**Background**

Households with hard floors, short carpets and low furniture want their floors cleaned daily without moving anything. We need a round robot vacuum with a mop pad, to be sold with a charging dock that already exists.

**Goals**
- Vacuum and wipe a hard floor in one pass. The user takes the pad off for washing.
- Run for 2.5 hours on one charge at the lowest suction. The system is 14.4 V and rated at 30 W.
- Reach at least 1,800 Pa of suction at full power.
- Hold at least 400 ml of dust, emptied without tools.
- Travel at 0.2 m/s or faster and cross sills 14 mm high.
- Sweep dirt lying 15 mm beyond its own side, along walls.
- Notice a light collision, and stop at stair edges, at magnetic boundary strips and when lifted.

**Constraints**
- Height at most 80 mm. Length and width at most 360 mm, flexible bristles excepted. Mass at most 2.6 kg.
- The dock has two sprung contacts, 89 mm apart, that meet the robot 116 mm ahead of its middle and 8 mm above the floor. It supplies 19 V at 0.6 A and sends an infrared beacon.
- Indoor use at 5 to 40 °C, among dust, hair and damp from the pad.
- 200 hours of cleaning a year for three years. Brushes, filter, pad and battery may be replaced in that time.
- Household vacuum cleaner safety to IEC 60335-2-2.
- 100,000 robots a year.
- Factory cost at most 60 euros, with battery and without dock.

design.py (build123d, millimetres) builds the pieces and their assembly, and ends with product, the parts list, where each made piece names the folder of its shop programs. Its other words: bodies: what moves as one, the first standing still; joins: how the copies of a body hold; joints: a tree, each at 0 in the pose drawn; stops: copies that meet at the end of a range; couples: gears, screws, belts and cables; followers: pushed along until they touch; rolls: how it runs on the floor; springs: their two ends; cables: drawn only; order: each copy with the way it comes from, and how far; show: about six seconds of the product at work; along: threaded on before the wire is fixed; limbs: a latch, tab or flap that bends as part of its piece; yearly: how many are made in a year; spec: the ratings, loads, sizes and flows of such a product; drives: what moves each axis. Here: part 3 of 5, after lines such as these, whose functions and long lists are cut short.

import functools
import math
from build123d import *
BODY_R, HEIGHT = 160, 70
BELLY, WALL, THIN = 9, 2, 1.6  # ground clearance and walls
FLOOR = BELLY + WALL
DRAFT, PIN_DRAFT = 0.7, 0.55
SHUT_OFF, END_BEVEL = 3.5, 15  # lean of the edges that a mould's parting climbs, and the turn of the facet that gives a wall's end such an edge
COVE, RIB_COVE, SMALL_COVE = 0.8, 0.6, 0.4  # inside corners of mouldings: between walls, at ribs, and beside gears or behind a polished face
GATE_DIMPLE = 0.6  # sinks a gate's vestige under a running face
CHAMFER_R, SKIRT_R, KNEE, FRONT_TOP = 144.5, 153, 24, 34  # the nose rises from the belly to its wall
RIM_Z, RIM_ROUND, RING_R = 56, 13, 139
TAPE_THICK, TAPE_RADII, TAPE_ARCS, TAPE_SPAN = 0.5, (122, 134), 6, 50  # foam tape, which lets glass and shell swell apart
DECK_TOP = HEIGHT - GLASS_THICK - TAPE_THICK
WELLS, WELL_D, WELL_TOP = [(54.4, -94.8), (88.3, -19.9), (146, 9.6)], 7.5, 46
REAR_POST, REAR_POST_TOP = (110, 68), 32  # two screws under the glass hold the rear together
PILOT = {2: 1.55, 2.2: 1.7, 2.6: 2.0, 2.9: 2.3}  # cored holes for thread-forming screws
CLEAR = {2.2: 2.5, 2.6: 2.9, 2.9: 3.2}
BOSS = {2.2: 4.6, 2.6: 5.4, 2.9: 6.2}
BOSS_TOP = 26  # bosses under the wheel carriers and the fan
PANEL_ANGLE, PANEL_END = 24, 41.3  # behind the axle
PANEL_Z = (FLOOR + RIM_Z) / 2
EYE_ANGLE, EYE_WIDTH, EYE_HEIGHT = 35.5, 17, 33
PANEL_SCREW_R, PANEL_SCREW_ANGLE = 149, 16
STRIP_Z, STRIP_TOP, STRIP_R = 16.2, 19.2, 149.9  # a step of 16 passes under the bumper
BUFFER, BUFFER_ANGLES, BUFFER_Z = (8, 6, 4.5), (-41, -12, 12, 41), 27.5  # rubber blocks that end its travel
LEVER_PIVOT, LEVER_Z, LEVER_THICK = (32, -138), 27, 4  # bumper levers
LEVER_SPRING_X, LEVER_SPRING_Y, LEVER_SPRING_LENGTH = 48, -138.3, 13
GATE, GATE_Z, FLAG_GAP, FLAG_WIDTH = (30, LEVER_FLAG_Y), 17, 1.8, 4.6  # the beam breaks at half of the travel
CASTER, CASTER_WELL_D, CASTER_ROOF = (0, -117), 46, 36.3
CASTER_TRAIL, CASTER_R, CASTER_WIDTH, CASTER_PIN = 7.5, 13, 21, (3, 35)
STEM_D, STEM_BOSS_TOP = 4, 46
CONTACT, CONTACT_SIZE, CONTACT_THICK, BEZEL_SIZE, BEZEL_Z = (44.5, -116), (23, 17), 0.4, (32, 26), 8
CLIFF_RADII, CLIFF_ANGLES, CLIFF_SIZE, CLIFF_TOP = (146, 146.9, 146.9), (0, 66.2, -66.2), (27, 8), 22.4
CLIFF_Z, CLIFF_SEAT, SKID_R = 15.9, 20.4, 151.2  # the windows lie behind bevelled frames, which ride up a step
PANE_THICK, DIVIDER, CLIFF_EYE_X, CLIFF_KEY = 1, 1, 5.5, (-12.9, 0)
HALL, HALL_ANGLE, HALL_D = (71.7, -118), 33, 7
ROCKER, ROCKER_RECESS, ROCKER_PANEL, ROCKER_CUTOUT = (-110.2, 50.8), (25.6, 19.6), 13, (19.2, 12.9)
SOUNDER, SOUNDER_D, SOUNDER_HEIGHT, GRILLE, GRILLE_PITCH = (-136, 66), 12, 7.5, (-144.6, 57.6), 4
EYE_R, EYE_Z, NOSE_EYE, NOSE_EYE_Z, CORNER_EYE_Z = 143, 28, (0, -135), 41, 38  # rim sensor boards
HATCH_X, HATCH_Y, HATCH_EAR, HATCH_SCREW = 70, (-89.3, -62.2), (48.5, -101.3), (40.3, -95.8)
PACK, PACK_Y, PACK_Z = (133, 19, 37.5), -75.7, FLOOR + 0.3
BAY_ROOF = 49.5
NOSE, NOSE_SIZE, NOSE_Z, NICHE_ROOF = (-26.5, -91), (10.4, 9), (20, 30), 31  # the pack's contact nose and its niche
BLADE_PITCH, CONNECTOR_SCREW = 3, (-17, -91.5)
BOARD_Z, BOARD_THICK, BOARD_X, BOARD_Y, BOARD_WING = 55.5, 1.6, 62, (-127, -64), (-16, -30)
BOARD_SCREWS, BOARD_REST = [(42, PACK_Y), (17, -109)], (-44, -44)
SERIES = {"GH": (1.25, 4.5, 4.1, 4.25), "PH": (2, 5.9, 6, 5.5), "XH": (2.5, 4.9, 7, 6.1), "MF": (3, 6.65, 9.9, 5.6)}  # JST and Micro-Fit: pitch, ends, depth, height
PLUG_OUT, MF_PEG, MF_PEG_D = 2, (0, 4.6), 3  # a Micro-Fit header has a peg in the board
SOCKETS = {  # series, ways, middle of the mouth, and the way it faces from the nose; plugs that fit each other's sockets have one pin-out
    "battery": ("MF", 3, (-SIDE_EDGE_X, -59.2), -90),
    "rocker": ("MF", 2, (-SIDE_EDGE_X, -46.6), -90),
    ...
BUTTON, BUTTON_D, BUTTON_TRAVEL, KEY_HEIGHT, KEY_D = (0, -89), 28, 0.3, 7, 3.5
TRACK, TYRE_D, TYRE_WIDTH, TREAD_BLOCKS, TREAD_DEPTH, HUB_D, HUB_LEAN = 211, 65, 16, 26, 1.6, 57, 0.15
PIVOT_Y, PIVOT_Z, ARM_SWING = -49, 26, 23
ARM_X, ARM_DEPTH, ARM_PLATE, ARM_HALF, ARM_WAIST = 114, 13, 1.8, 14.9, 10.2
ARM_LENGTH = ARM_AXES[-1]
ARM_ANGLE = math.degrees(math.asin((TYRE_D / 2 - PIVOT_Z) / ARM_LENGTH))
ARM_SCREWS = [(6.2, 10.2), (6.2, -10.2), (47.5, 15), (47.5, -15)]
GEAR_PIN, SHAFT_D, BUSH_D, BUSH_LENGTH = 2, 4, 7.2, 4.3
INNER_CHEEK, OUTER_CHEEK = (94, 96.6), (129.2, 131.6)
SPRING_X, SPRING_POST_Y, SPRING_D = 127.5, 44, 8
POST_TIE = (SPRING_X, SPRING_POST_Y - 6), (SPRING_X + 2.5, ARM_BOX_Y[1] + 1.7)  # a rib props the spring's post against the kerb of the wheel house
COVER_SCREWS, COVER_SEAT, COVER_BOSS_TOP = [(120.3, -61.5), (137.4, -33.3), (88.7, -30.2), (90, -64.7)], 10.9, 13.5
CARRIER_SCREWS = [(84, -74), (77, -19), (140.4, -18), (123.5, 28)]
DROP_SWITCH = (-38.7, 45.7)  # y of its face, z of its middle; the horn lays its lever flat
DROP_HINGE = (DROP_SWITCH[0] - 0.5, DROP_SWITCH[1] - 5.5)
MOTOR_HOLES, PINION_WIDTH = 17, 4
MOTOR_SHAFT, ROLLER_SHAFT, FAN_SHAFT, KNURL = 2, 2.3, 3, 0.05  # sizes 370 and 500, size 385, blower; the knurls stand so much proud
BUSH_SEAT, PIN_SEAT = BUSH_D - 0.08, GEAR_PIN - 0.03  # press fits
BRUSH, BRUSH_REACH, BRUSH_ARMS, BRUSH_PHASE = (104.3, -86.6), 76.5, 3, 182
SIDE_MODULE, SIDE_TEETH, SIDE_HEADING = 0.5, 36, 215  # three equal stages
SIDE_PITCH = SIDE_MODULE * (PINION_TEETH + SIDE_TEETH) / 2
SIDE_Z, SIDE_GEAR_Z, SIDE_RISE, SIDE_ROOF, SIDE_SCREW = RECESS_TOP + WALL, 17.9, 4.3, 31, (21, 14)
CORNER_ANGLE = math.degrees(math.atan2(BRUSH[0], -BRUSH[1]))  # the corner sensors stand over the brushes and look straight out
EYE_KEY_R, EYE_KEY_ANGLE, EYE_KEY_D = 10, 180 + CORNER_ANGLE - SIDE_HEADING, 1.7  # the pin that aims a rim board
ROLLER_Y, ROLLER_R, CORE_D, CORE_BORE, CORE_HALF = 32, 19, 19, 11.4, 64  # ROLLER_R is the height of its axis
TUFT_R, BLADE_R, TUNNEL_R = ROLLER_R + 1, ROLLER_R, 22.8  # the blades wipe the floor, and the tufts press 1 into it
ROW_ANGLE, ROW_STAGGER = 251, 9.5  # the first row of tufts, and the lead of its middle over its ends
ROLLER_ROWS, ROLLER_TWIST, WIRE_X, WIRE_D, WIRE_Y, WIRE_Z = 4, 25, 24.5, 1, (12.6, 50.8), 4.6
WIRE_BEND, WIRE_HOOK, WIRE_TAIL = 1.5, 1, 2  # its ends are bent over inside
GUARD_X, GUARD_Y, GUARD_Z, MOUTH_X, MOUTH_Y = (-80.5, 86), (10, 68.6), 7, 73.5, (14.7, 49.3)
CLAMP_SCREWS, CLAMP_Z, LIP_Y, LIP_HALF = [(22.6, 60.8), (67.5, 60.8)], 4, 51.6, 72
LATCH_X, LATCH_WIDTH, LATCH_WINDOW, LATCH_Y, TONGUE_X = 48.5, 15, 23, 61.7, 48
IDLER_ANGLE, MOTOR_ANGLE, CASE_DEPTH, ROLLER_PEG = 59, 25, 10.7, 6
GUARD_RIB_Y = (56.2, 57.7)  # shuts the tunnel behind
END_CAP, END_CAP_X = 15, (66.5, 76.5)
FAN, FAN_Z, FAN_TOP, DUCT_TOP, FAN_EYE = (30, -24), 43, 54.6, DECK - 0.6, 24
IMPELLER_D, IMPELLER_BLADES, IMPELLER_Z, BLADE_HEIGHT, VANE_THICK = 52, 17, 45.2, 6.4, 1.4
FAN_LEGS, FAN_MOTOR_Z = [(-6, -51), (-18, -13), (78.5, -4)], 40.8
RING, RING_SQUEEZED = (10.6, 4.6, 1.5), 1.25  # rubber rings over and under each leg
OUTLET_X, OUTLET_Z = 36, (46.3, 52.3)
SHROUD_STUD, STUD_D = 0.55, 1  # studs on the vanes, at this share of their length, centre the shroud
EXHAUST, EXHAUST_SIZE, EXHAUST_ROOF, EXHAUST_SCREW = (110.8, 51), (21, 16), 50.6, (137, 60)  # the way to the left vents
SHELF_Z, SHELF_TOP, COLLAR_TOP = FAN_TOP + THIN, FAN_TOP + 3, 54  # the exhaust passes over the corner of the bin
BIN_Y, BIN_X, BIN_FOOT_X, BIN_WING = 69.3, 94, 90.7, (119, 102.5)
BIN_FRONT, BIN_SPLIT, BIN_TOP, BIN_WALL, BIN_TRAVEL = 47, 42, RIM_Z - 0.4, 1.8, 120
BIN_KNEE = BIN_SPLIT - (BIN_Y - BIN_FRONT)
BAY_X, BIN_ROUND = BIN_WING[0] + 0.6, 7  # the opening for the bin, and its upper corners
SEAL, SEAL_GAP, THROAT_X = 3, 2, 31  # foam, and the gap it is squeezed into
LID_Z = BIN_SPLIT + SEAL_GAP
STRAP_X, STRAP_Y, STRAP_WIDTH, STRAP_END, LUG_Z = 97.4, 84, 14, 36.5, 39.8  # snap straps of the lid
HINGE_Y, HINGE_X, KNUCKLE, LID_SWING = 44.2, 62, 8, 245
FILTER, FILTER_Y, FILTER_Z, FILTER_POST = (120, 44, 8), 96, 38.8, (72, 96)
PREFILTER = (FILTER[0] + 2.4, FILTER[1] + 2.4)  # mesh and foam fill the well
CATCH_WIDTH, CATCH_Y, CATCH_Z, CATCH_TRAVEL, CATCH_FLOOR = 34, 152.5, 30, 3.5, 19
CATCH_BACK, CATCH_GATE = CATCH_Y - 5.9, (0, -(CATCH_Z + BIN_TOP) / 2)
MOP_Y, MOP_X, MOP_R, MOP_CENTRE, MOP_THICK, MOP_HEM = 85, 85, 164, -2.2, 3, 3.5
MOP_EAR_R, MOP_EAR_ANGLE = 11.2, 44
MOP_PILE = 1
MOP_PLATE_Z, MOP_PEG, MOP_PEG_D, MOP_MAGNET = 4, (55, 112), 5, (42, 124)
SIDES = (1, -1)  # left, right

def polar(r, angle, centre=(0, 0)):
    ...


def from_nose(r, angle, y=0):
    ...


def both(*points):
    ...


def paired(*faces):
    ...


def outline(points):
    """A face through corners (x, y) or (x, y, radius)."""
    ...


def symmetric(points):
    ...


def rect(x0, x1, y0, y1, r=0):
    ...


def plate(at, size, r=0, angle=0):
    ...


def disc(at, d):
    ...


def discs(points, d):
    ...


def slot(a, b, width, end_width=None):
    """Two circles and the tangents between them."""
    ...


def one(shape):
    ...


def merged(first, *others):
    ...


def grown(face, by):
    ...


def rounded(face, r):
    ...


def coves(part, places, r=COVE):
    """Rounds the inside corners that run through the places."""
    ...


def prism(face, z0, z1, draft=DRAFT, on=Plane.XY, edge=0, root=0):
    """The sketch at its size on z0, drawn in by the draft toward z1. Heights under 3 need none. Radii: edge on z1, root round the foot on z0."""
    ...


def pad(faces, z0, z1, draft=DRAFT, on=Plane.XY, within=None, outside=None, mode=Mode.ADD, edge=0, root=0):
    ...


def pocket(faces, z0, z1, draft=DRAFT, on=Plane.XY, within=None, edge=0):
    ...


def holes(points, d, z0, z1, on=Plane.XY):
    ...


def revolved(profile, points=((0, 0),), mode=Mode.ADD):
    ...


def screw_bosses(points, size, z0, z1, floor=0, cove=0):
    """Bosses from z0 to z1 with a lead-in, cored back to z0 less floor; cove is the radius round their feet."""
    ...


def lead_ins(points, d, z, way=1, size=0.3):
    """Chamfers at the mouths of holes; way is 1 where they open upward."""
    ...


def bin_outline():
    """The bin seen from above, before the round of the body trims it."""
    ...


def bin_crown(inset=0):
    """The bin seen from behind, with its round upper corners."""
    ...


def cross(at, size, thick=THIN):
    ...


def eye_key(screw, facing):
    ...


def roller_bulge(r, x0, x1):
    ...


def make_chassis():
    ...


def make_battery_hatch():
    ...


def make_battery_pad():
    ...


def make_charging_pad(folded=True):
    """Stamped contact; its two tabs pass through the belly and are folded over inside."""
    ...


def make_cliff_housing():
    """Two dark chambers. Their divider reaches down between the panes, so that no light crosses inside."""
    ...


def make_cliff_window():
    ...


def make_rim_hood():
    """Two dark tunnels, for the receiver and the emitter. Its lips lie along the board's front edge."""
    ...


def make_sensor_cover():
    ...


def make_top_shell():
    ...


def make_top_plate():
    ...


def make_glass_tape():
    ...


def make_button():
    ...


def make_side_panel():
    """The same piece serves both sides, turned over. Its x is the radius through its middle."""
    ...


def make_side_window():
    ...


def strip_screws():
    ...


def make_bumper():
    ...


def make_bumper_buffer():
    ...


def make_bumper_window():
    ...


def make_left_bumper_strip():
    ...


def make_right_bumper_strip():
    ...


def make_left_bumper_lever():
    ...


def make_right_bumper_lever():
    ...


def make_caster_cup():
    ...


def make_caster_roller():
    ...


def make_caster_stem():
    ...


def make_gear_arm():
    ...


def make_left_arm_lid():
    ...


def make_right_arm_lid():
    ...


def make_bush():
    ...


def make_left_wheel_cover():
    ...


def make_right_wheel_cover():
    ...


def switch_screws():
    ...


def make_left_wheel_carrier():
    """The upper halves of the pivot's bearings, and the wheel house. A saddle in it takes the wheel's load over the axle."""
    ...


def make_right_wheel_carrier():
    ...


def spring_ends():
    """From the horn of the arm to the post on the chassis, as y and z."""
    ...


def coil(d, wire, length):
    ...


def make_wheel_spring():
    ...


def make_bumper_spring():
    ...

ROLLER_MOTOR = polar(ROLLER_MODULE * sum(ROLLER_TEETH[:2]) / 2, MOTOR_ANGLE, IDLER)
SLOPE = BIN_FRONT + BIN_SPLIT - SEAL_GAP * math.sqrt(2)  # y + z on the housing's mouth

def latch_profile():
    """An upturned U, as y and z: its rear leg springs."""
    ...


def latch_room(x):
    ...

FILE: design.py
def make_roller_guard():
    (x0, x1), (y0, y1), top = GUARD_X, GUARD_Y, GUARD_Z + WALL
    edge, barb = outline([(x0 + 0.3, y0 + 0.3, 3.8), (x1 - 0.3, y0 + 0.3, 3.8), (x1 - 0.3, y1), (x0 + 0.3, y1)]), FLOOR + WALL + 0.05
    latches = [side * LATCH_X for side in SIDES]
    with BuildPart() as guard:
        pad(edge, GUARD_Z, top)
        pad(one(edge & rect(-90, 90, 0, GUARD_RIB_Y[1])) - one(grown(edge, -1.5) & rect(-90, 90, 0, GUARD_RIB_Y[0])), top, FLOOR - 0.05)
        pocket(symmetric([(MOUTH_X, MOUTH_Y[0], 3), (MOUTH_X, MOUTH_Y[1])]), GUARD_Z, top)
        add(roller_bulge(TUFT_R + 0.6, -CORE_HALF - WALL, CORE_HALF + WALL), mode=Mode.SUBTRACT)
        pad(edge - rect(-MOUTH_X - 0.2, MOUTH_X + 0.2, 0, 80), GUARD_Z, GUARD_Z - 0.5)
        pad([slot((x, 26), (x, 55), 2.2) for x in (x0 + 3.5, x1 - 6.5)], GUARD_Z, GUARD_Z - 1.3)
        pad(paired(rect(WIRE_X - 1.8, WIRE_X + 1.8, y0 + 0.8, MOUTH_Y[0] - 0.4, 0.8)), GUARD_Z, GUARD_Z - 0.6)
        # Latches and tongues
        pocket([plate((x, LATCH_Y + 5), (LATCH_WINDOW, 10)) for x in latches], GUARD_Z, top)
        for x in latches:
            pad(latch_profile(), x - LATCH_WIDTH, x + LATCH_WIDTH, 0, Plane.YZ, within=latch_room(x))
            pad(rect(x - 4, x + 4, LATCH_Y + 4, y1 + 2, 1), GUARD_Z - 0.5, GUARD_Z + 1.5)
            for way in SIDES:
                pad(outline([(LATCH_Y + 4, barb), (LATCH_Y + 5.7, barb), (LATCH_Y + 5.7, barb + 0.5), (LATCH_Y + 4, barb + 3.4)]), x + way * 4.4, x + way * LATCH_WIDTH / 2, 0, Plane.YZ, within=latch_room(x))
        for side in SIDES:
            pad(outline([(y0 + 0.3, top), (y0 + 1.8, top), (y0 + 1.8, FLOOR + 1.4), (y0 - 2, FLOOR + 1.4), (y0 - 2, FLOOR + 0.1), (y0 + 0.2, FLOOR + 0.1)]), side * TONGUE_X - 6, side * TONGUE_X + 6, 0, Plane.YZ)
        # Bosses for the clamp strip, holes for the wires, and the rest of the roller's end cap
        screw_bosses(both(*CLAMP_SCREWS), 2.2, top, FLOOR + WALL, WALL)
        wires = both(*((WIRE_X, y) for y in WIRE_Y))
        holes(wires, WIRE_D + 0.04, GUARD_Z - 1, top)
        lead_ins(wires, WIRE_D + 0.04, top, size=0.45)
        pad(plate((75.4, ROLLER_Y), (2.4, 10)), top, ROLLER_R - END_CAP / 2)
        pad(plate((END_CAP_X[1] + 1.1, ROLLER_Y), (1.8, 10)), top, ROLLER_R)
    return guard.part


def lip_profile():
    return outline([(LIP_Y, GUARD_Z), (LIP_Y, 0), (LIP_Y + 1, 0), (LIP_Y + 1, GUARD_Z - 1), (LIP_Y + 6, GUARD_Z - 1), (LIP_Y + 6, GUARD_Z)])


def make_scraper_lip():
    with BuildPart() as lip:
        pad(lip_profile(), -LIP_HALF, LIP_HALF, 0, Plane.YZ)
    return lip.part


def make_clamp_strip():
    with BuildPart() as strip:
        pad(rect(-MOUTH_X, MOUTH_X, LIP_Y + 1.1, GUARD_Y[1] - 0.4, 0.8), GUARD_Z, CLAMP_Z)
        pocket(rect(-LIP_HALF - 0.1, LIP_HALF + 0.1, LIP_Y, LIP_Y + 6.2), GUARD_Z, GUARD_Z - 0.85)
        pocket([plate((side * LATCH_X, LATCH_Y + 5.8), (LATCH_WINDOW, 10)) for side in SIDES], CLAMP_Z, GUARD_Z, 0)
        holes(both(*CLAMP_SCREWS), 4.6, CLAMP_Z, GUARD_Z - 1.2)
        holes(both(*CLAMP_SCREWS), CLEAR[2.2], CLAMP_Z, GUARD_Z)
        pocket(paired(outline([(LATCH_X - 8, 54.5), (LATCH_X - 2, 54.5), (LATCH_X - 5, 58)])), CLAMP_Z, CLAMP_Z + 0.25)
    return strip.part


def wire_leg():
    """A leg's length before its end is bent over."""
    return GUARD_Z + WALL + WIRE_D / 2 - WIRE_Z + WIRE_TAIL + (math.pi / 2 - 2) * WIRE_HOOK


def make_guard_wire(hooked=True):
    span, top = WIRE_Y[1] - WIRE_Y[0], GUARD_Z + WALL + WIRE_D / 2 - WIRE_Z
    leg = top - WIRE_HOOK if hooked else wire_leg()
    with BuildPart() as wire:
        with BuildLine() as path:
            FilletPolyline((0, 0, leg), (0, 0, 0), (0, span, 0), (0, span, leg), radius=WIRE_BEND)
            for y, way in ((0, 1), (span, -1)) if hooked else ():
                bend = TangentArc((0, y, leg), (0, y + way * WIRE_HOOK, top), tangent=(0, 0, 1))
                Line(bend @ 1, (0, y + way * WIRE_TAIL, top))
        with BuildSketch(Plane(path.wire() @ 0, z_dir=path.wire() % 0)):
            Circle(WIRE_D / 2)
        sweep(path=path.wire())
    return wire.part


# Fan


def scroll_room():
    """The volute round the impeller, and the channel that leads to the exhaust duct."""
    x, y = FAN
    return outline([(x + 40, y - 36, 36), (x + 40, y + 44, 5), (x + 59.4, y + 44, 1), (x + 59.4, y + 63, 1), (x + 24, y + 63, 18), (x + 24, y + 14, 1.5), (x + 14, y + 29, 20), (x - 32.5, y + 29, 29), (x - 32.5, y - 36, 34)])


def chamber(margin=0):
    """The room behind the fan that the bin's outlet opens into."""
    return rect(-OUTLET_X - 3 - margin, OUTLET_X + 3 + margin, 24 - margin, BIN_FRONT - SEAL_GAP - THIN + margin, 1 + margin)


def fan_outline():
    return merged(grown(scroll_room(), THIN), chamber(THIN), rect(2, FAN[0] + 25, -12, 23.6))


def fan_motor_screws():
    return [polar(8, 120 * k, FAN) for k in range(3)]


def make_fan_scroll():
    floor, foot = FAN_Z + THIN, BOSS_TOP + RING_SQUEEZED
    with BuildPart() as scroll:
        pad(fan_outline(), FAN_Z, FAN_TOP)
        pad([slot(at, FAN, 14.6) for at in FAN_LEGS], FAN_Z, floor)
        web = one(rect(2 + THIN, FAN[0] + 40, -12, 40) - grown(scroll_room(), THIN) - chamber(THIN) - rect(OUTLET_X, 100, 22, 50))
        pocket([scroll_room(), chamber(), web], FAN_TOP, floor, edge=COVE)
        pocket(rect(-OUTLET_X + 1, OUTLET_X - 1, *OUTLET_Z, 1.5), -40, -50, 0, Plane.XZ)
        pad(disc(FAN, 28), FAN_Z, FAN_MOTOR_Z, root=COVE)
        pocket(disc(FAN, 24), floor, FAN_MOTOR_Z + THIN, edge=COVE)
        holes([FAN], 8.1, FAN_MOTOR_Z, floor)
        holes(fan_motor_screws(), 2.3, FAN_MOTOR_Z, floor)
        pad(discs(FAN_LEGS, 14.2), FAN_Z, foot)
        pocket(discs(FAN_LEGS, RING[0] + 0.7), floor, foot + THIN)
        holes(FAN_LEGS, BOSS[2.2] + 1, foot, floor)
    return scroll.part


def duct_outline(inset=0):
    x, y = FAN
    shape = outline([(OUTLET_X + 4, 44, 3), (-OUTLET_X - 4, 44, 3), (-OUTLET_X - 4, 22.5, 8), (x - 10, y - 20, 17), (x + 20, y - 20, 17), (x + 20, y + 16, 20)])
    return grown(shape, -inset) if inset else shape


def exhaust_outline(inset=0):
    """From the end of the scroll's channel, behind the wheel house, to the exhaust hood."""
    right, rear = (middle + size / 2 + 2.6 for middle, size in zip(EXHAUST, EXHAUST_SIZE))
    shape = outline([(60, 19, 4), (90.6, 19, 4), (90.6, 31, 2), (right, 39.6, 4), (right, rear, 4), (78, rear, 8), (60, 44, 8)])
    return grown(shape, -inset) if inset else shape


def make_fan_cover():
    with BuildPart() as cover:
        pad(merged(fan_outline(), duct_outline()), FAN_TOP, FAN_TOP + THIN)
        pad(chamber(-0.1) - grown(chamber(), -1.2), FAN_TOP, FAN_TOP - 1)
        pad(disc(FAN, FAN_EYE + 2.4), FAN_TOP, FAN_TOP - 0.8)
        pad(duct_outline(THIN + 0.1) - duct_outline(THIN + 1.1), FAN_TOP + THIN, FAN_TOP + THIN + 0.8)
        pocket([disc(FAN, FAN_EYE), rect(-OUTLET_X, OUTLET_X, 26.5, 40.5, 2)], FAN_TOP + THIN, FAN_TOP - 0.9)
        # Floor of the exhaust duct, with the lips that place it
        pad(exhaust_outline(), SHELF_Z, SHELF_TOP)
        pad(exhaust_outline(THIN + 0.1) - exhaust_outline(THIN + 1.1) - rect(66, 92, 0, 70) - rect(98, 130, 0, 70), SHELF_TOP, SHELF_TOP + 0.8)
        pocket([rect(68, 88.4, 21.2, 38.4, 2), plate(EXHAUST, EXHAUST_SIZE, 2)], SHELF_TOP, FAN_TOP, 0)
    return cover.part


def make_inlet_duct():
    with BuildPart() as duct:
        pad(duct_outline(), FAN_TOP + THIN, DUCT_TOP, edge=COVE + THIN)
        pocket(duct_outline(THIN), FAN_TOP + THIN, DUCT_TOP - 1.5, edge=COVE)
    return duct.part


def make_exhaust_duct():
    with BuildPart() as duct:
        pad(exhaust_outline(), SHELF_TOP, DUCT_TOP, edge=RIB_COVE + 1.3)
        pocket(exhaust_outline(THIN), SHELF_TOP, DUCT_TOP - 1.3, edge=RIB_COVE)
    return duct.part


def hood_body(inset):
    """The exhaust hood as one solid, inset from its outside; it runs on past the side panel."""
    (x, y), (half_x, half_y) = EXHAUST, (size / 2 + 2.8 for size in EXHAUST_SIZE)
    plan = outline([(x, y - half_y + 0.6), (121, y - half_y + 0.6, 3), (124.6, 33.8, 3), (137.2, 30, 4), (137.2, 16, 3), (175, 16), (175, 97), (116, y + half_y - 0.6, 3), (x, y + half_y - 0.6)])
    collar = plate(EXHAUST, (2 * half_x, 2 * half_y), 3)
    faces, foot = [grown(face, -inset) if inset else face for face in (plan, collar)], FLOOR - bool(inset)
    return prism(faces[0], foot, EXHAUST_ROOF - inset, PIN_DRAFT) + prism(faces[1], foot, COLLAR_TOP - inset, PIN_DRAFT)


def tie_notch():
    """Where the hood straddles the rib of the spring's post."""
    return prism(slot(*POST_TIE, 2 * WALL), FLOOR, PIVOT_Z + 0.2, SHUT_OFF)


def make_exhaust_hood():
    """It stands on the floor behind the left wheel, and opens onto the vents."""
    with BuildPart() as hood:
        add(hood_body(0) - hood_body(THIN))
        pad(disc((0, 0), 2 * (BODY_R - WALL) - 0.3), FLOOR, HEIGHT, PIN_DRAFT, mode=Mode.INTERSECT)
        pocket(plate(EXHAUST, EXHAUST_SIZE, 2), COLLAR_TOP, COLLAR_TOP - THIN)
        pocket(plate((SPRING_X, SPRING_POST_Y - 1), (2.2, 12.4)), EXHAUST_ROOF, EXHAUST_ROOF - THIN)
        add(tie_notch(), mode=Mode.SUBTRACT)
        holes([EXHAUST_SCREW], CLEAR[2.2], EXHAUST_ROOF - THIN, EXHAUST_ROOF)
    return hood.part


def vane_spine():
    r = IMPELLER_D / 2
    return Edge.make_three_point_arc(polar(FAN_EYE / 2 - 0.5, 0), polar(r - 7, -17), polar(r - 0.8, -42))


def shroud_studs():
    return [tuple((vane_spine() @ SHROUD_STUD).rotate(Axis.Z, 360 * k / IMPELLER_BLADES))[:2] for k in range(IMPELLER_BLADES)]


def make_impeller():
    back, spine = 1.2, vane_spine()
    top = back + BLADE_HEIGHT
    front, rear = ([spine @ t + (spine % t).cross(Vector(0, 0, way * VANE_THICK / 2)) for t in (0, 0.5, 1)] for way in SIDES)
    vane = Face(Wire([Edge.make_three_point_arc(*front), Edge.make_line(front[2], rear[2]), Edge.make_three_point_arc(*reversed(rear)), Edge.make_line(rear[0], front[0])]))
    with BuildPart() as impeller:
        pad(disc((0, 0), IMPELLER_D), 0, back)
        pad([Rot(0, 0, 360 * k / IMPELLER_BLADES) * vane for k in range(IMPELLER_BLADES)], back, top, 1, root=RIB_COVE, within=prism(disc((0, 0), IMPELLER_D - 0.1), 0, top + 1, 0))
        pad(discs(shroud_studs(), STUD_D), top, top + 1.1)
        revolved([(0, back), (6, back), (3.4, back + 2, 2), (3.2, top + 0.4, 1.5), (0, top + 0.4)])
        holes([(0, 0)], FAN_SHAFT, 0, top - 1)  # the end of the bore stops the shaft
        lead_ins([(0, 0)], FAN_SHAFT, 0, -1)
    return impeller.part


def make_impeller_shroud():
    with BuildPart() as shroud:
        pad(disc((0, 0), IMPELLER_D) - disc((0, 0), FAN_EYE + 3.4), 0, 1.2)
        holes(shroud_studs(), STUD_D + 0.02, 0, 1.2)
        lead_ins(shroud_studs(), STUD_D + 0.02, 0, -1, 0.2)
    return shroud.part


def make_rubber_ring():
    with BuildPart() as ring:
        pad(disc((0, 0), RING[0]) - disc((0, 0), RING[1]), 0, RING[2])
    return ring.part


def frame_seal(size, opening):
    with BuildPart() as seal:
        pad(plate((0, 0), size, 1.5) - plate((0, 0), opening, 1.5), 0, SEAL, 0)
    return seal.part


def make_inlet_seal():
    return frame_seal((2 * THROAT_X + 9, 18), (2 * THROAT_X, 11.6))


def make_exhaust_seal():
    return frame_seal([size + 5 for size in EXHAUST_SIZE], EXHAUST_SIZE)


def make_outlet_seal():
    return frame_seal((2 * OUTLET_X + 5, OUTLET_Z[1] - OUTLET_Z[0] + 6.2), (2 * OUTLET_X - 2, OUTLET_Z[1] - OUTLET_Z[0]))


# Bin


def bin_plan(inset=0):
    shape = one(bin_outline() & disc((0, 0), 2 * BODY_R))
    return grown(shape, -inset) if inset else shape


def catch_channel(margin=0, beside=0):
    half = CATCH_WIDTH / 2 + 0.3 + margin + beside
    return rect(-half, half, CATCH_Y - 6.3 - margin, 170, 1 + margin)


def bin_side(inset=0):
    """The bin seen from the side: its front leans over the roller housing."""
    lean = inset * math.sqrt(2)
    return prism(outline([(BIN_Y + 0.15 + inset, BELLY - 1), (170, BELLY - 1), (170, BIN_SPLIT + 2), (BIN_FRONT - 2 + lean, BIN_SPLIT + 2), (BIN_Y + inset, BIN_KNEE + lean - inset, COVE + inset)]), -130, 130, 0, Plane.YZ)


def knuckles():
    return [sorted((side * (HINGE_X + way * (KNUCKLE / 2 + 0.2)), side * (HINGE_X + way * 10))) for side in SIDES for way in SIDES]


def catch_notch():
    return prism(catch_channel(), BIN_SPLIT + 1, CATCH_Z - CATCH_TRAVEL)


def make_bin():
    axis, step = (HINGE_Y, BIN_SPLIT), FLOOR + 0.2
    foot = one(symmetric([(BIN_FOOT_X, BIN_Y - 1), (BIN_FOOT_X + 8.7, 170)]) & disc((0, 0), 2 * BODY_R - 1.6))
    room = one(bin_plan(BIN_WALL) - catch_channel(BIN_WALL, 1.9))
    sump = one(grown(foot, -WALL) - Pos(0, -0.4) * catch_channel(BIN_WALL, 2.3) - rect(-100, 100, 0, BIN_Y + BIN_WALL + 0.15))
    knuckle = merged(disc(axis, 5), outline([axis, (HINGE_Y, BIN_SPLIT - 2.4), (BIN_FRONT + 3.4, BIN_SPLIT - 2.4), (BIN_FRONT + 1, BIN_SPLIT)]))
    lug = outline([(STRAP_X - 2.4, LUG_Z), (STRAP_X + 0.7, LUG_Z), (STRAP_X + 0.7, LUG_Z + 0.6), (STRAP_X - 0.2, BIN_SPLIT), (STRAP_X - 2.4, BIN_SPLIT)])
    with BuildPart() as body:
        pad(bin_plan(), BIN_SPLIT, step, within=bin_side())
        pad(foot, step, BELLY, within=bin_side())
        pocket(rounded(sump, 1.25), step + BIN_WALL + 1.5, BELLY + BIN_WALL, edge=COVE)
        pocket(rounded(room, 1.25), BIN_SPLIT, step + BIN_WALL, within=bin_side(BIN_WALL), edge=COVE)
        coves(body, [(side * (BIN_X + 2.4), BIN_WING[1] - 9.5, KNEE) for side in SIDES], RIB_COVE)
        coves(body, [(side * (BIN_FOOT_X + 2.6), 100, step) for side in SIDES], SMALL_COVE)
        pocket(rect(-THROAT_X, THROAT_X, 50.2, 58, 1), 25, BIN_SPLIT, 0)
        # Channel of the catch
        add(catch_notch(), mode=Mode.SUBTRACT)
        under = one(catch_channel(-0.2) & disc((0, 0), 2 * (BODY_R - WALL) - 0.6))
        pocket(under, CATCH_Z - CATCH_TRAVEL, CATCH_FLOOR, edge=RIB_COVE)
        pocket(one(catch_channel(0.4, 1.2) & disc((0, 0), 2 * (BODY_R - WALL) - 0.6)), BELLY, CATCH_FLOOR - BIN_WALL, edge=RIB_COVE)
        pocket(plate((0, CATCH_Y), (CATCH_WIDTH + 4.6, 2.6)), BIN_SPLIT, CATCH_Z - CATCH_TRAVEL - 0.3)
        holes([(0, CATCH_Y)], 5, BELLY, BIN_SPLIT)
        # Lugs for the lid's straps, hinge, and sockets and magnet seats for the mop plate
        pad(paired(lug), -STRAP_Y - 4, -STRAP_Y + 4, 0, Plane.XZ)
        pad(discs(both(MOP_MAGNET), 9.2), BELLY + BIN_WALL, BELLY + 4.6, root=COVE)
        holes(both(MOP_MAGNET), 6.1, BELLY, BELLY + 3)
        for x0, x1 in knuckles():
            pad(knuckle, x0, x1, 0, Plane.YZ)
        holes([axis], PIN_SEAT, -HINGE_X - 11, HINGE_X + 11, Plane.YZ)
        pad(discs(both(MOP_PEG), MOP_PEG_D + 3.4), BELLY + BIN_WALL, 17, root=COVE)
        pocket(discs(both(MOP_PEG), MOP_PEG_D), BELLY, 15.4, 0.5)
    return body.part


def lid_plan(inset=0):
    return one(bin_plan(inset) - catch_channel(inset))


def strap_profile():
    """An upturned U, as x and z: its outer leg springs."""
    x, top = STRAP_X, BIN_TOP
    return outline([(x - 2.6, LID_Z), (x - 1.35, LID_Z), (x - 1.25, top - 1.8, 0.5), (x - 0.15, top - 1.8, 0.5), (x, STRAP_END + 0.6), (x + 0.3, STRAP_END), (x + 1.35, STRAP_END), (x + 1.45, LID_Z), (x + 1.3, top, 1.5), (x - 2.6, top)])


def strap_windows():
    return [prism(rect(STRAP_Y - 4.4, STRAP_Y + 4.4, LUG_Z - 0.05, BIN_SPLIT + 0.6), side * (STRAP_X - 0.5), side * (STRAP_X + 4), 0, Plane.YZ) for side in SIDES]


def strap_room():
    """The straps' sides lean over the lid's rim, where the mould's parting climbs them."""
    face = plate((0, STRAP_Y), (2 * BAY_X, STRAP_WIDTH))
    return prism(face, LID_Z, STRAP_END, 0) + prism(face, LID_Z, BIN_TOP, SHUT_OFF)


def make_bin_lid():
    axis, roof = (HINGE_Y, BIN_SPLIT), BIN_TOP - BIN_WALL
    link = outline([axis, (BIN_FRONT - 0.6, LID_Z), (BIN_FRONT + 1, LID_Z), (BIN_FRONT + 1, LID_Z + 3.4), polar(2.4, 120, axis)])
    with BuildPart() as lid:
        pad(lid_plan(), LID_Z, BIN_TOP, within=bin_crown())
        pad(paired(strap_profile()), -STRAP_Y - STRAP_WIDTH, -STRAP_Y + STRAP_WIDTH, 0, Plane.XZ, within=strap_room())
        add(strap_windows(), mode=Mode.SUBTRACT)
        pocket(lid_plan(BIN_WALL), LID_Z, roof, within=bin_crown(BIN_WALL), edge=SMALL_COVE)
        pocket(rect(-OUTLET_X + 1, OUTLET_X - 1, *OUTLET_Z, 1.5), -40, -52, 0, Plane.XZ)
        for side in SIDES:
            pad(merged(disc(axis, 5), link), side * HINGE_X - KNUCKLE / 2, side * HINGE_X + KNUCKLE / 2, 0, Plane.YZ)
        holes([axis], GEAR_PIN + 0.2, -HINGE_X - 11, HINGE_X + 11, Plane.YZ)
        # Ribs that hold the filter down, and posts that the frame's grommets grip
        pad([plate((x, FILTER_Y), (1, FILTER[1] - 1)) for x in (-59, -19, 19, 59)], roof, FILTER_Z + 3.3 + FILTER[2], root=SMALL_COVE)
        revolved([(1.2, roof), (2.6, roof), (2.5, LID_Z + 0.8), (2.3, LID_Z), (1.3, LID_Z)], both(FILTER_POST))
    return lid.part


def filter_well():
    return plate((0, FILTER_Y), (FILTER[0] + 2.8, FILTER[1] + 2.8), 3.4)


def make_filter_frame():
    low, well = LID_Z, filter_well()
    with BuildPart() as frame:
        pad(lid_plan(BIN_WALL + 0.25), low, low + THIN)
        pad(grown(well, THIN), low, FILTER_Z - 1.5, edge=COVE + THIN, root=COVE)
        pad(grown(well, THIN), low + THIN, low + 3.4, root=COVE)
        pocket(well, low + 3.4, FILTER_Z, edge=COVE)
        pocket([plate((k * FILTER[0] / 3 * 0.98, FILTER_Y), (FILTER[0] / 3 - 4, FILTER[1] - 5), 2) for k in (-1, 0, 1)], FILTER_Z, FILTER_Z - 1.5)
        holes(both(FILTER_POST), 5.5, low, low + THIN)
    return frame.part


def make_lid_seal():
    """Glued under the filter frame and squeezed between the rims of lid and bin, it shuts both gaps."""
    with BuildPart() as seal:
        pad(lid_plan(0.1) - lid_plan(5) - plate((0, BIN_FRONT), (2 * THROAT_X + 12, 1.6)), 0, SEAL, 0)
    return seal.part


def sheet(size, thick, r=2):
    with BuildPart() as part:
        pad(plate((0, 0), size, r), 0, thick, 0)
    return part.part


def make_filter_foam():
    return sheet(PREFILTER, 3, 3.2)


def make_bin_catch():
    """Its z is the robot's y, and its y points down."""
    half, back = CATCH_WIDTH / 2, CATCH_BACK
    face = outline([(-half, -BIN_TOP, 1), (half, -BIN_TOP, 1), (half, -CATCH_Z, 7), (-half, -CATCH_Z, 7)])
    recess = outline([(2.2 - half, 1.8 - BIN_TOP, 1), (half - 2.2, 1.8 - BIN_TOP, 1), (half - 2.2, -CATCH_Z - 2.6, 5), (2.2 - half, -CATCH_Z - 2.6, 5)])
    upright = Plane.XZ
    with BuildPart() as catch:
        pad(face, CATCH_Y, BODY_R, within=prism(disc((0, 0), 2 * BODY_R - 0.4), 0, HEIGHT, 0, upright))
        pad(face, CATCH_Y, back)
        pad(rect(-half - 1.9, half + 1.9, SEAL - LID_Z + 0.2, -CATCH_Z), CATCH_Y - 0.9, CATCH_Y + 0.9)
        pad(outline([(1 - BIN_TOP, CATCH_Y - 0.5), (-BIN_TOP, CATCH_Y - 0.5), (-RIM_Z - 2.6, BODY_R - 3.9), (-RIM_Z - 2.6, BODY_R - WALL), (1 - BIN_TOP, BODY_R - WALL)]), -8, 8, 0, Plane.YZ, within=prism(disc((0, 0), 2 * (BODY_R - WALL) - 0.4), 0, HEIGHT, 0, upright))
        pocket(recess, BODY_R, back + 1.8)
        pocket(disc(CATCH_GATE, 4), back, back + GATE_DIMPLE)
        pad(disc((0, CATCH_Y), 4.6), CATCH_FLOOR - BIN_WALL, CATCH_Z + 1, 0, upright)  # stem
        pocket(disc((0, CATCH_Y), PILOT[2.2]), CATCH_FLOOR - BIN_WALL, CATCH_Z, PIN_DRAFT, upright)
    return catch.part


def make_catch_spring():
    return coil(7, 0.5, CATCH_Z - CATCH_FLOOR)


# Mop


def mop_outline(inset=0):
    centre, r = (0, MOP_CENTRE), MOP_EAR_R - inset
    ear = polar(MOP_R - MOP_EAR_R, MOP_EAR_ANGLE, centre)
    front = [(MOP_X - inset, MOP_Y + inset), (MOP_X - inset, MOP_Y + 2 + 0.8 * inset), polar(r, -76, ear)]
    flank = [front[-1], polar(r, 0, ear), polar(r, MOP_EAR_ANGLE, ear)]
    edges = []
    for way in SIDES:
        at = lambda points: [(way * x, y) for x, y in points]
        edges += [Edge.make_line(a, b) for a, b in zip(at(front), at(front[1:]))] + [Edge.make_three_point_arc(*at(flank))]
    edges += [Edge.make_line(*both(front[0])), Edge.make_three_point_arc(flank[2], polar(MOP_R - inset, 90, centre), both(flank[2])[1])]
    face = Face(Wire(edges))
    return face if face.normal_at().Z > 0 else -face


def make_mop_plate():
    top, floor = BELLY - 0.2, MOP_PLATE_Z + THIN
    shape = merged(mop_outline(2.6), rect(-MOP_X, MOP_X, MOP_Y - 1.6, MOP_Y + 6))
    with BuildPart() as part:
        pad(shape, top, MOP_PLATE_Z)
        pocket(grown(shape, -THIN), top, floor)
        pad([rect(x - 0.6, x + 0.6, MOP_Y - 1, math.sqrt((MOP_R - 3.4) ** 2 - x * x) + MOP_CENTRE) for x in (-80, -28, 28, 80)], floor, top - 0.4)
        pad(discs(both(MOP_PEG), MOP_PEG_D + 2), floor, BELLY)
        pad(discs(both(MOP_PEG), MOP_PEG_D - 0.3), BELLY, 15, 0.5)
        pocket(discs(both(MOP_PEG), 2.2), 15, floor)
        pad(discs(both(MOP_MAGNET), 9), floor, top)
        holes(both(MOP_MAGNET), 6.1, BELLY - 3, top)
    return part.part


def make_mop_pad():
    with BuildPart() as cloth:
        pad(mop_outline(0.6), 0.2, MOP_THICK + 0.2, 0)
    return cloth.part


def make_mop_pile():
    """The microfibre face, sewn under the pad. The two are 0.8 thicker than the room under the plate, so the floor presses it into the pad."""
    with BuildPart() as pile:
        pad(mop_outline(MOP_HEM + 0.1), 0, MOP_PILE, 0)
    return pile.part


def make_mop_binding():
    """Tape folded round the pad's edge."""
    with BuildPart() as binding:
        pad(mop_outline() - mop_outline(MOP_HEM), 0, MOP_THICK + 0.4, 0)
        pocket(mop_outline(0.6), 0.2, MOP_THICK + 0.2, 0)
    return binding.part


# Boards

BOARD_TOP = BOARD_Z + BOARD_THICK
CLIFF_BOARD, EYE_BOARD, WIRE_PITCH = (26.4, 8.2), (-10.5, 10.5, -9, 8.5), 2.7
CLIFF_WIRES = [(9.9 + x * WIRE_PITCH / 2, y * WIRE_PITCH / 2) for x, y in ((-1, -1), (1, -1), (1, 1), (-1, 1))]  # the holes that a lead is soldered into
EYE_WIRES = [(WIRE_PITCH * (k - 1.5), 6.3) for k in range(4)]


def board_corners():
    (y0, y1), (wing_x, wing_y), (well_x, well_y) = BOARD_Y, BOARD_WING, WELLS[0]
    notch = [(BOARD_X, well_y + 5.5, 1), (well_x - 5, well_y + 5.5, 4), (well_x - 5, well_y - 5.5, 4), (well_x + 2, well_y - 5.5, 1), (well_x + 2, y0, 3)]
    return [(wing_x, wing_y, 2), (wing_x, y1, 3), (BOARD_X, y1, 2), *notch, *((-x, y, r) for x, y, r in reversed(notch)), (-BOARD_X, wing_y, 2)]

def bare_board(shape, screws, d):
    with BuildPart() as board:
        pad(shape, 0, BOARD_THICK)
        holes(screws, d, 0, BOARD_THICK)
    return board.part


def make_main_board(pegs=True):
    with BuildPart() as board:
        add(bare_board(outline(board_corners()), both(*BOARD_SCREWS), CLEAR[2.6]))
        if pegs:
            holes([point(mouth(name), *MF_PEG)[:2] for name, entry in SOCKETS.items() if entry[0] == "MF"], MF_PEG_D, 0, BOARD_THICK)
    return board.part


def make_cliff_board():
    return bare_board(one(plate((0, 0), CLIFF_BOARD, 1) - slot(CLIFF_KEY, (-20, 0), 1.4)), [(0, 0)], CLEAR[2.2])


def make_rim_board():
    x, y = eye_key((0, 0), 0)
    return bare_board(one(rect(*EYE_BOARD, 1) - paired(slot((x, y), (20, y), EYE_KEY_D + 0.15))), [(0, 0)], CLEAR[2.2])


# Bought parts

WHEEL_CAN, SIDE_CAN, ROLLER_CAN, FAN_CAN = (24.4, 30.8), (32, 19.5), (27.7, 38), (28, 15)  # sizes 370, 500, 385 and a blower motor


def pan_screw(d, length, head, height, tip):
    """Cross-recessed pan head; the head bears on z = 0."""
    r = head / 2
    with BuildPart() as screw:
        revolved([(0, -length), (tip[0] / 2, -length), (d / 2, tip[1] - length), (d / 2, 0), (r, 0), (r, 0.55 * height), (0.65 * r, height), (0, height)])
        pocket(cross((0, 0), (0.55 * head, 0.55 * head), 0.13 * head), height, 0.45 * height)
    return screw.part


def tapping(d, length):
    return pan_screw(d, length, 1.9 * d, 0.83 * d, (0.2 * d, 0.8 * d))


def dowel(d, length):
    c = d / 10
    with BuildPart() as pin:
        revolved([(0, 0), (d / 2 - c, 0), (d / 2, c), (d / 2, length - c), (d / 2 - c, length), (0, length)])
    return pin.part


def washer(bore=2.7, d=6):
    with BuildPart() as part:
        pad(disc((0, 0), d) - disc((0, 0), bore), 0, 0.5)
    return part.part


def magnet():
    with BuildPart() as part:
        revolved([(0, 0), (2.85, 0), (3, 0.15), (3, 2.85), (2.85, 3), (0, 3)])
    return part.part


def e_clip():
    with BuildPart() as clip:
        pad(disc((0, 0), 7) - disc((0, 0), 3.2) - outline([(0, -1.3), (4, -1.7), (4, 1.7), (0, 1.3)]), 0, 0.6)
    return clip.part


def motor_can(size, boss, shaft, screws, thread, terminals=True):
    """The front face lies on z = 0, the shaft points to +z."""
    r, length = size[0] / 2, size[1]
    with BuildPart() as can:
        revolved([(0, boss[1]), (boss[0] / 2, boss[1]), (boss[0] / 2, 0), (r, 0, 0.8), (r, -length, 0.5), (3.2, -length), (3.2, -length - 1.2), (0, -length - 1.2)])
        holes([(0, 0)], shaft + 0.06, -length - 2, boss[1])
        holes(screws, thread, 0, -4)
        if terminals:
            pad([plate((0, way * (r - 3.5)), (2, 0.5)) for way in SIDES], -length, -length - 2.8)
    return can.part


def motor_rotor(size, shaft, out, encoder=False):
    with BuildPart() as rotor:
        pad(disc((0, 0), shaft), out, -size[1] - (3.2 if encoder else 1.6), 0)
        pad(disc((0, 0), shaft + KNURL), out - 0.6, out - 3.8, 0)
        if encoder:
            pad(disc((0, 0), 11), -size[1] - 3.2, -size[1] - 5.7)
    return rotor.part


def wheel_encoder():
    z = -WHEEL_CAN[1] - 1.3
    with BuildPart() as encoder:
        pad(disc((0, 0), WHEEL_CAN[0] - 0.4) - disc((0, 0), 4), z, z - 1.2)
        pocket([plate((0, way * (WHEEL_CAN[0] / 2 - 3.5)), (2, 0.5)) for way in SIDES], z, z - 1.2)
        pad(plate((8.4, 0), (3.6, 10.5)), z - 1.2, z - 6, 0)
        pad([plate(polar(7.2, angle), (1.5, 4), 0, angle) for angle in (135, 225)], z - 1.2, z - 4.4, 0)
    return encoder.part


def drop_switch():
    """D2F microswitch; x and y are the robot's y and z, z is its thickness."""
    y, z = DROP_SWITCH
    with BuildPart() as switch:
        pad(rect(y, y + 6.5, z - 6.4, z + 6.4), -2.9, 2.9, 0)
        pad([rect(y + 6.5, y + 9.5, z + k * 5.08 - 0.45, z + k * 5.08 + 0.45) for k in (-1, 0, 1)], -0.25, 0.25)
        holes(switch_screws(), 2.1, -3, 3)
    return switch.part


def drop_switch_lever():
    with BuildPart() as lever:
        pad(merged(disc(DROP_HINGE, 1), slot(DROP_HINGE, polar(12.6, 111, DROP_HINGE), 0.3)), -1.8, 1.8, 0)
    return lever.part


def optical_gate():
    """Slotted photo-interrupter with a screw lug; it stands on z = 0, the beam along y."""
    with BuildPart() as gate:
        pad(rect(-3, 3, -12.5, 6.5, 1), 0, 2)
        pad([rect(-3, 3, *sorted((way * 1.8, way * 6.2))) for way in SIDES], 2, 9.4, 0)
        holes([(0, -9.5)], CLEAR[2.2], 0, 2)
    return gate.part


def can_part(d, height, bore=0):
    with BuildPart() as part:
        revolved([(bore / 2, 0), (d / 2, 0), (d / 2, height, 0.4), (bore / 2, height)])
    return part.part


def rocker_switch():
    """KCD1 rocker for a 19.2 x 12.9 cut-out; the panel's face is z = 0, the body lies above."""
    with BuildPart() as switch:
        pad(plate((0, 0), (21, 15), 1), 0, -2)
        pad(plate((0, 0), (19, 12.7)), 0, 1)
        pad(plate((0, 0), (17.4, 12.7)), 1, 4, 0)
        pad(plate((0, 0), (15, 12.7)), 4, 11, 0)
        pad(paired(outline([(7, 11), (8.2, 11), (10.2, THIN + 0.05), (9.5, THIN + 0.05), (7.7, 10), (7, 10)])), -2.5, 2.5, 0, Plane.XZ)
        pad([plate((x, 0), (0.8, 4.8)) for x in (-3.5, 3.5)], 11, 17, 0)
        pocket(plate((0, 0), (16.6, 10.4)), -2, 3, 0)
    return switch.part


def rocker_key():
    with BuildPart() as key:
        pad(outline([(-7.6, 1), (-7.6, -4.3), (0, -2.9), (7.6, -2.3), (7.6, 3), (0, 2.9)]), -5.15, 5.15, 0, Plane.XZ)
    return key.part


def rocker_cap():
    with BuildPart() as cap:
        pad(plate((0, 0), (23.6, 17.6), 2), 0, -5.4)
        pocket(plate((0, 0), (20.4, 14.5), 1), 0, -4.8, 0)
    return cap.part


def blades(length):
    return [plate((NOSE[0] + k * BLADE_PITCH, NOSE[1]), (0.8, length)) for k in (-1, 0, 1)]


def battery_pack():
    """Four 18650 cells and their protection board in a sleeve, with a nose for plus, thermistor and minus."""
    length, width, height = PACK
    with BuildPart() as pack:
        pad(plate((PACK_Y, PACK_Z + height / 2), (width, height), width / 2 - 0.3), -length / 2, length / 2, 0, Plane.YZ)
        pad(plate((NOSE[0], NOSE[1] + 2), (NOSE_SIZE[0], NOSE_SIZE[1] + 4), 1), *NOSE_Z, 0)
        pocket(blades(6), NOSE_Z[1], NOSE_Z[0] + 2, 0)
    return pack.part


def battery_connector():
    seat = NICHE_ROOF + 1.8
    with BuildPart() as connector:
        pad(merged(plate(NOSE, (11, 6), 0.5), slot(NOSE, CONNECTOR_SCREW, 5)), seat, seat + 2)
        pad(plate(NOSE, (9, 4.8)), NICHE_ROOF, seat + 4, 0)
        pad(blades(4), NICHE_ROOF, NOSE_Z[0] + 4, 0)
        holes([CONNECTOR_SCREW], CLEAR[2.2], seat, seat + 2)
    return connector.part


def key_switch():
    with BuildPart() as switch:
        pad(plate((0, 0), (6, 6), 0.3), 0, 3.6, 0)
        holes([(0, 0)], KEY_D + 0.1, 3.6, 3)
        holes([(0, 0)], 4.8, 3, 2.4 - BUTTON_TRAVEL)
    return switch.part


def key_plunger():
    with BuildPart() as plunger:
        revolved([(0, 2.4), (2.3, 2.4), (2.3, 3), (KEY_D / 2, 3), (KEY_D / 2, KEY_HEIGHT, 0.3), (0, KEY_HEIGHT)])
    return plunger.part


def plug_section(series, ways, extra=0):
    """Its two bevels key the plug."""
    pitch, ends, _, height = SERIES[series]
    x, low, top = (pitch * (ways - 1) + ends) / 2 - 0.8 + extra, 0.6 - extra, height - 0.6 + extra
    return symmetric([(x, low), (x, top - 0.8), (x - 0.8, top)])


def socket(series, ways):
    """Side-entry header; its mouth lies on y = 0 and faces -y."""
    pitch, ends, depth, height = SERIES[series]
    half = (pitch * (ways - 1) + ends) / 2
    with BuildPart() as header:
        pad(rect(-half, half, 0, depth), 0, height, 0)
        pocket(plug_section(series, ways), 0, 1 - depth, 0, Plane.XZ)
        if series == "MF":
            pad(disc(MF_PEG, MF_PEG_D - 0.2), 0, -BOARD_THICK)
    return header.part


def plug(series, ways):
    with BuildPart() as housing:
        pad(plug_section(series, ways, 0.015), PLUG_OUT, 1 - SERIES[series][2], 0, Plane.XZ)
    return housing.part


def hepa_edge():
    """The foam round the filter, which the well squeezes by 30%."""
    with BuildPart() as part:
        pad(plate((0, 0), (FILTER[0] + 4, FILTER[1] + 4), 4) - plate((0, 0), FILTER[:2], 2), 0, 5, 0)
    return part.part


def hepa_filter():
    """Pleated media in a card frame."""
    length, width, height = FILTER
    pleats = 28
    with BuildPart() as part:
        pad(plate((0, 0), (length, width), 2) - plate((0, 0), (length - 4, width - 4)), 0, height, 0)
        fold = [((k / pleats / 2 - 0.5) * (length - 3), 0.3 + (k % 2) * (height - 1.8)) for k in range(2 * pleats + 1)]
        pad(outline([*fold, *((x, z + 1.2) for x, z in reversed(fold))]), 1.5 - width / 2, width / 2 - 1.5, 0, Plane.XZ)
    return part.part


# Places

OVER = Rot(180, 0, 0)
ARMS = [Plane((side * ARM_X, PIVOT_Y, PIVOT_Z), x_dir=(0, *polar(1, ARM_ANGLE)), z_dir=(side, 0, 0)).location for side in SIDES]
SIDE_DRIVES = [Pos(side * BRUSH[0], BRUSH[1]) * Rot(0, 0, 270 + side * (SIDE_HEADING - 270)) for side in SIDES]
BRUSHES = [Pos(*at) * Rot(0, 0, BRUSH_PHASE) for at in both(BRUSH)]
ROLLER = Pos(0, ROLLER_Y, ROLLER_R) * Plane.YZ.location
ROLLER_CASE = Plane((GUARD_X[0], ROLLER_Y, ROLLER_R), x_dir=(0, -1, 0), z_dir=(-1, 0, 0)).location
PANELS = [Rot(0, 0, PANEL_ANGLE) * Pos(0, 0, PANEL_Z), Rot(0, 0, 180 - PANEL_ANGLE) * Pos(0, 0, PANEL_Z) * OVER]
CLIFFS = [Pos(*from_nose(r, angle)) * Rot(0, 0, angle) for r, angle in zip(CLIFF_RADII, CLIFF_ANGLES)]
CLIFF_BOARDS = [place * Pos(0, 0, CLIFF_TOP) * Rot(0, 0, turn) for place, turn in zip(CLIFFS, (0, 180, 0))]
EYES = [Pos(*NOSE_EYE, NOSE_EYE_Z)]
EYES += [Pos(side * BRUSH[0], BRUSH[1], CORNER_EYE_Z) * Rot(0, 0, side * CORNER_ANGLE) for side in SIDES]
EYES += [Pos(*from_nose(EYE_R, side * (90 + EYE_ANGLE)), EYE_Z) * Rot(0, 0, side * (90 + EYE_ANGLE)) for side in SIDES]
HALLS = [Pos(side * HALL[0], HALL[1], BELLY) * Rot(0, 0, side * HALL_ANGLE) for side in SIDES]
SWITCHES = [Pos(side * (OUTER_CHEEK[0] - 2.7), 0, 0) * Plane.YZ.location for side in SIDES]
LEVERS = [Pos(*at, LEVER_Z) for at in both(LEVER_PIVOT)]
MOUTH = Plane((0, 51.6, SLOPE - 51.6), x_dir=(1, 0, 0), z_dir=(0, 1, 1)).location
ALONG_Y = Rot(-90, 0, 0)
BRUSH_ROLL = ROLLER * Rot(0, 0, ROW_ANGLE)
BUFFERS = [Plane((*from_nose(SKIRT_R - 0.05, angle), BUFFER_Z), x_dir=(*polar(1, angle), 0), z_dir=(*from_nose(1, angle), 0)).location for angle in BUFFER_ANGLES]
SIDE_TOP = SIDE_ROOF + 1.8
SIDE_MOTOR_SEAT = Pos(3 * SIDE_PITCH, 0, SIDE_TOP) * OVER
ROLLER_MOTOR_SEAT = ROLLER_CASE * Pos(*ROLLER_MOTOR) * Rot(0, 0, MOTOR_ANGLE)


def point(frame, x=0, y=0, z=0):
    return list((frame * Pos(x, y, z)).position)


def mouth(name):
    _, _, at, facing = SOCKETS[name]
    return Pos(*at, BOARD_TOP) * Rot(0, 0, facing)


def connectors(part, *kind):
    return placed([mouth(name) for name, entry in SOCKETS.items() if entry[:2] == kind], part(*kind))


def from_above(points, z):
    return [Pos(*at, z) for at in points]


def from_below(points, z):
    return [Pos(*at, z) * OVER for at in points]


def placed(places, part):
    return [place * part for place in places]


def each(frames, places, part):
    return [frame * place * part for frame in frames for place in places]


if __name__ == "__main__":
    small, slim, medium, long = tapping(2.2, 6.5), tapping(2.2, 9.5), tapping(2.6, 8), tapping(2.9, 9.5)
    motor_screw, plain_bush, ring = pan_screw(2.5, 5, 5, 2.1, (1.9, 0.3)), make_bush(), make_rubber_ring()
    motor_holes = [(0, way * MOTOR_HOLES / 2) for way in SIDES]
    axle, wheel = Pos(ARM_LENGTH, 0), Pos(ARM_LENGTH, 0, TRACK / 2 - ARM_X)
    assembly = Compound(children=[
        Location() * make_chassis(),  # Chassis-1
        Location() * make_top_shell(),  # Top shell-1
        Location() * make_top_plate(),  # Top plate-1
        *placed([Rot(0, 0, 360 * k / TAPE_ARCS) * Pos(0, 0, DECK_TOP) for k in range(TAPE_ARCS)], make_glass_tape()),  # Glass tape
        Pos(*BUTTON) * make_button(),  # Button-1
        *placed(from_below(both(*WELLS), WELL_TOP - WALL), long),  # Shell screw
        *placed(from_above(both(REAR_POST), REAR_POST_TOP + WALL), long),  # Rear screw
        *placed(PANELS, make_side_panel()),  # Side panel
        *placed(PANELS, make_side_window()),  # Side window
        *placed(from_above(both(polar(PANEL_SCREW_R, PANEL_SCREW_ANGLE)), PANEL_Z + 1.1), medium),  # Panel screw
        Location() * make_battery_hatch(),  # Battery hatch-1
        *placed(from_below(both(HATCH_SCREW), COVER_SEAT), slim),  # Hatch screw
        Location() * battery_pack(),  # Battery-1
        Pos(0, PACK_Y, BAY_ROOF - 1) * make_battery_pad(),  # Battery pad-1
        Location() * battery_connector(),  # Battery connector-1
        Pos(*CONNECTOR_SCREW, NICHE_ROOF + 3.8) * small,  # Connector screw-1
        *placed(from_above(both(CONTACT), BEZEL_Z), make_charging_pad()),  # Charging pad
        *each(CLIFF_BOARDS, [Pos(0, 0, CLIFF_Z - CLIFF_TOP)], make_cliff_housing()),  # Cliff housing
        *each(CLIFFS, from_above(both(((CLIFF_SIZE[0] + DIVIDER) / 4, 0)), CLIFF_Z), make_cliff_window()),  # Cliff window
        *placed(CLIFF_BOARDS, make_cliff_board()),  # Cliff board
        *each(CLIFFS, [Pos(0, 0, CLIFF_TOP + BOARD_THICK)], tapping(2.2, 6)),  # Cliff screw
        *placed(EYES, make_rim_board()),  # Rim board
        *each(EYES, [Pos(0, 0, BOARD_THICK)], make_rim_hood()),  # Rim hood
        *each(EYES, [Pos(0, 0, BOARD_THICK + THIN)], tapping(2.2, 8)),  # Rim board screw
        *placed(HALLS, make_sensor_cover()),  # Sensor cover
        *placed(HALLS, can_part(4.5, 3.6)),  # Boundary sensor
        Pos(*ROCKER, ROCKER_PANEL) * rocker_switch(),  # Rocker switch-1
        Pos(*ROCKER, ROCKER_PANEL) * rocker_key(),  # Rocker-1
        Pos(*ROCKER, ROCKER_PANEL) * rocker_cap(),  # Rocker cap-1
        Pos(*SOUNDER, FLOOR) * can_part(SOUNDER_D, SOUNDER_HEIGHT),  # Sounder-1
        Pos(0, 0, BOARD_Z) * make_main_board(),  # Main board-1
        *placed(from_above(both(*BOARD_SCREWS), BOARD_TOP), small),  # Board screw
        Pos(*BUTTON, BOARD_TOP) * key_switch(),  # Key switch-1
        Pos(*BUTTON, BOARD_TOP) * key_plunger(),  # Key plunger-1
        *connectors(socket, "MF", 3),  # MF3 socket
        *connectors(socket, "MF", 2),  # MF2 socket
        *connectors(socket, "XH", 2),  # XH2 socket
        *connectors(socket, "PH", 8),  # PH8 socket
        *connectors(socket, "PH", 4),  # PH4 socket
        *connectors(socket, "PH", 3),  # PH3 socket
        *connectors(socket, "PH", 2),  # PH2 socket
        *connectors(socket, "GH", 4),  # GH4 socket
        *connectors(socket, "GH", 3),  # GH3 socket
        *connectors(socket, "GH", 2),  # GH2 socket
        *connectors(plug, "MF", 3),  # MF3 plug
        *connectors(plug, "MF", 2),  # MF2 plug
        *connectors(plug, "XH", 2),  # XH2 plug
        *connectors(plug, "PH", 8),  # PH8 plug
        *connectors(plug, "PH", 4),  # PH4 plug
        *connectors(plug, "PH", 3),  # PH3 plug
        *connectors(plug, "PH", 2),  # PH2 plug
        *connectors(plug, "GH", 4),  # GH4 plug
        *connectors(plug, "GH", 3),  # GH3 plug
        *connectors(plug, "GH", 2),  # GH2 plug
        Location() * make_bumper(),  # Bumper-1
        Location() * make_bumper_window(),  # Bumper window-1
        *placed(BUFFERS, make_bumper_buffer()),  # Bumper buffer
        Location() * make_left_bumper_strip(),  # Left bumper strip-1
        Location() * make_right_bumper_strip(),  # Right bumper strip-1
        *placed(from_below(both(*strip_screws()), STRIP_TOP - 1.2), small),  # Strip screw
        LEVERS[0] * make_left_bumper_lever(),  # Left bumper lever-1
        LEVERS[1] * make_right_bumper_lever(),  # Right bumper lever-1
        *each(LEVERS, [Pos(0, 0, LEVER_THICK + 0.3)], washer()),  # Lever washer
        *each(LEVERS, [Pos(0, 0, LEVER_THICK + 0.8)], small),  # Lever screw
        *each(from_above(both((LEVER_SPRING_X, LEVER_SPRING_Y)), LEVER_Z + LEVER_THICK / 2), [ALONG_Y], make_bumper_spring()),  # Bumper spring
        *placed(from_above(both(GATE), GATE_Z), optical_gate()),  # Bumper gate
        *placed(from_above(both((GATE[0], GATE[1] - 9.5)), GATE_Z + 2), small),  # Gate screw
        Pos(*CASTER) * make_caster_cup(),  # Caster cup-1
        Pos(*CASTER) * make_caster_stem(),  # Caster stem-1
        Pos(*CASTER, STEM_BOSS_TOP + 0.12) * e_clip(),  # Caster clip-1
        Pos(0, CASTER[1] + CASTER_TRAIL, CASTER_R) * Plane.YZ.location * make_caster_roller(),  # Caster roller-1
        Pos(-CASTER_PIN[1] / 2, CASTER[1] + CASTER_TRAIL, CASTER_R) * Plane.YZ.location * dowel(*CASTER_PIN),  # Caster pin-1
        Location() * make_left_wheel_carrier(),  # Left wheel carrier-1
        Location() * make_right_wheel_carrier(),  # Right wheel carrier-1
        *placed(from_above(both(*CARRIER_SCREWS), PIVOT_Z + WALL), medium),  # Carrier screw
        Location() * make_left_wheel_cover(),  # Left wheel cover-1
        Location() * make_right_wheel_cover(),  # Right wheel cover-1
        *placed(from_below(both(*COVER_SCREWS), COVER_SEAT), slim),  # Cover screw
        *placed(SWITCHES, drop_switch()),  # Drop switch
        *placed(SWITCHES, drop_switch_lever()),  # Drop switch lever
        *placed([Plane((side * (OUTER_CHEEK[0] - 5.6), *at), z_dir=(-side, 0, 0)).location for side in SIDES for at in switch_screws()], tapping(2, 10)),  # Switch screw
        *placed([Pos(side * SPRING_X, *spring_ends()[0]) * ALONG_Y for side in SIDES], make_wheel_spring()),  # Wheel spring
        *placed(ARMS, make_gear_arm()),  # Gear arm
        ARMS[0] * make_left_arm_lid(),  # Left arm lid-1
        ARMS[1] * make_right_arm_lid(),  # Right arm lid-1
        *each(ARMS, from_above(ARM_SCREWS[:2], ARM_DEPTH - 0.1) + from_above(ARM_SCREWS[2:], ARM_DEPTH + ARM_PLATE), small),  # Arm screw
        *placed(ARMS, motor_can(WHEEL_CAN, (6.4, 1.7), MOTOR_SHAFT, motor_holes, 2.5)),  # Wheel motor
        *placed(ARMS, motor_rotor(WHEEL_CAN, MOTOR_SHAFT, 6.4, True)),  # Wheel rotor
        *placed(ARMS, wheel_encoder()),  # Wheel encoder
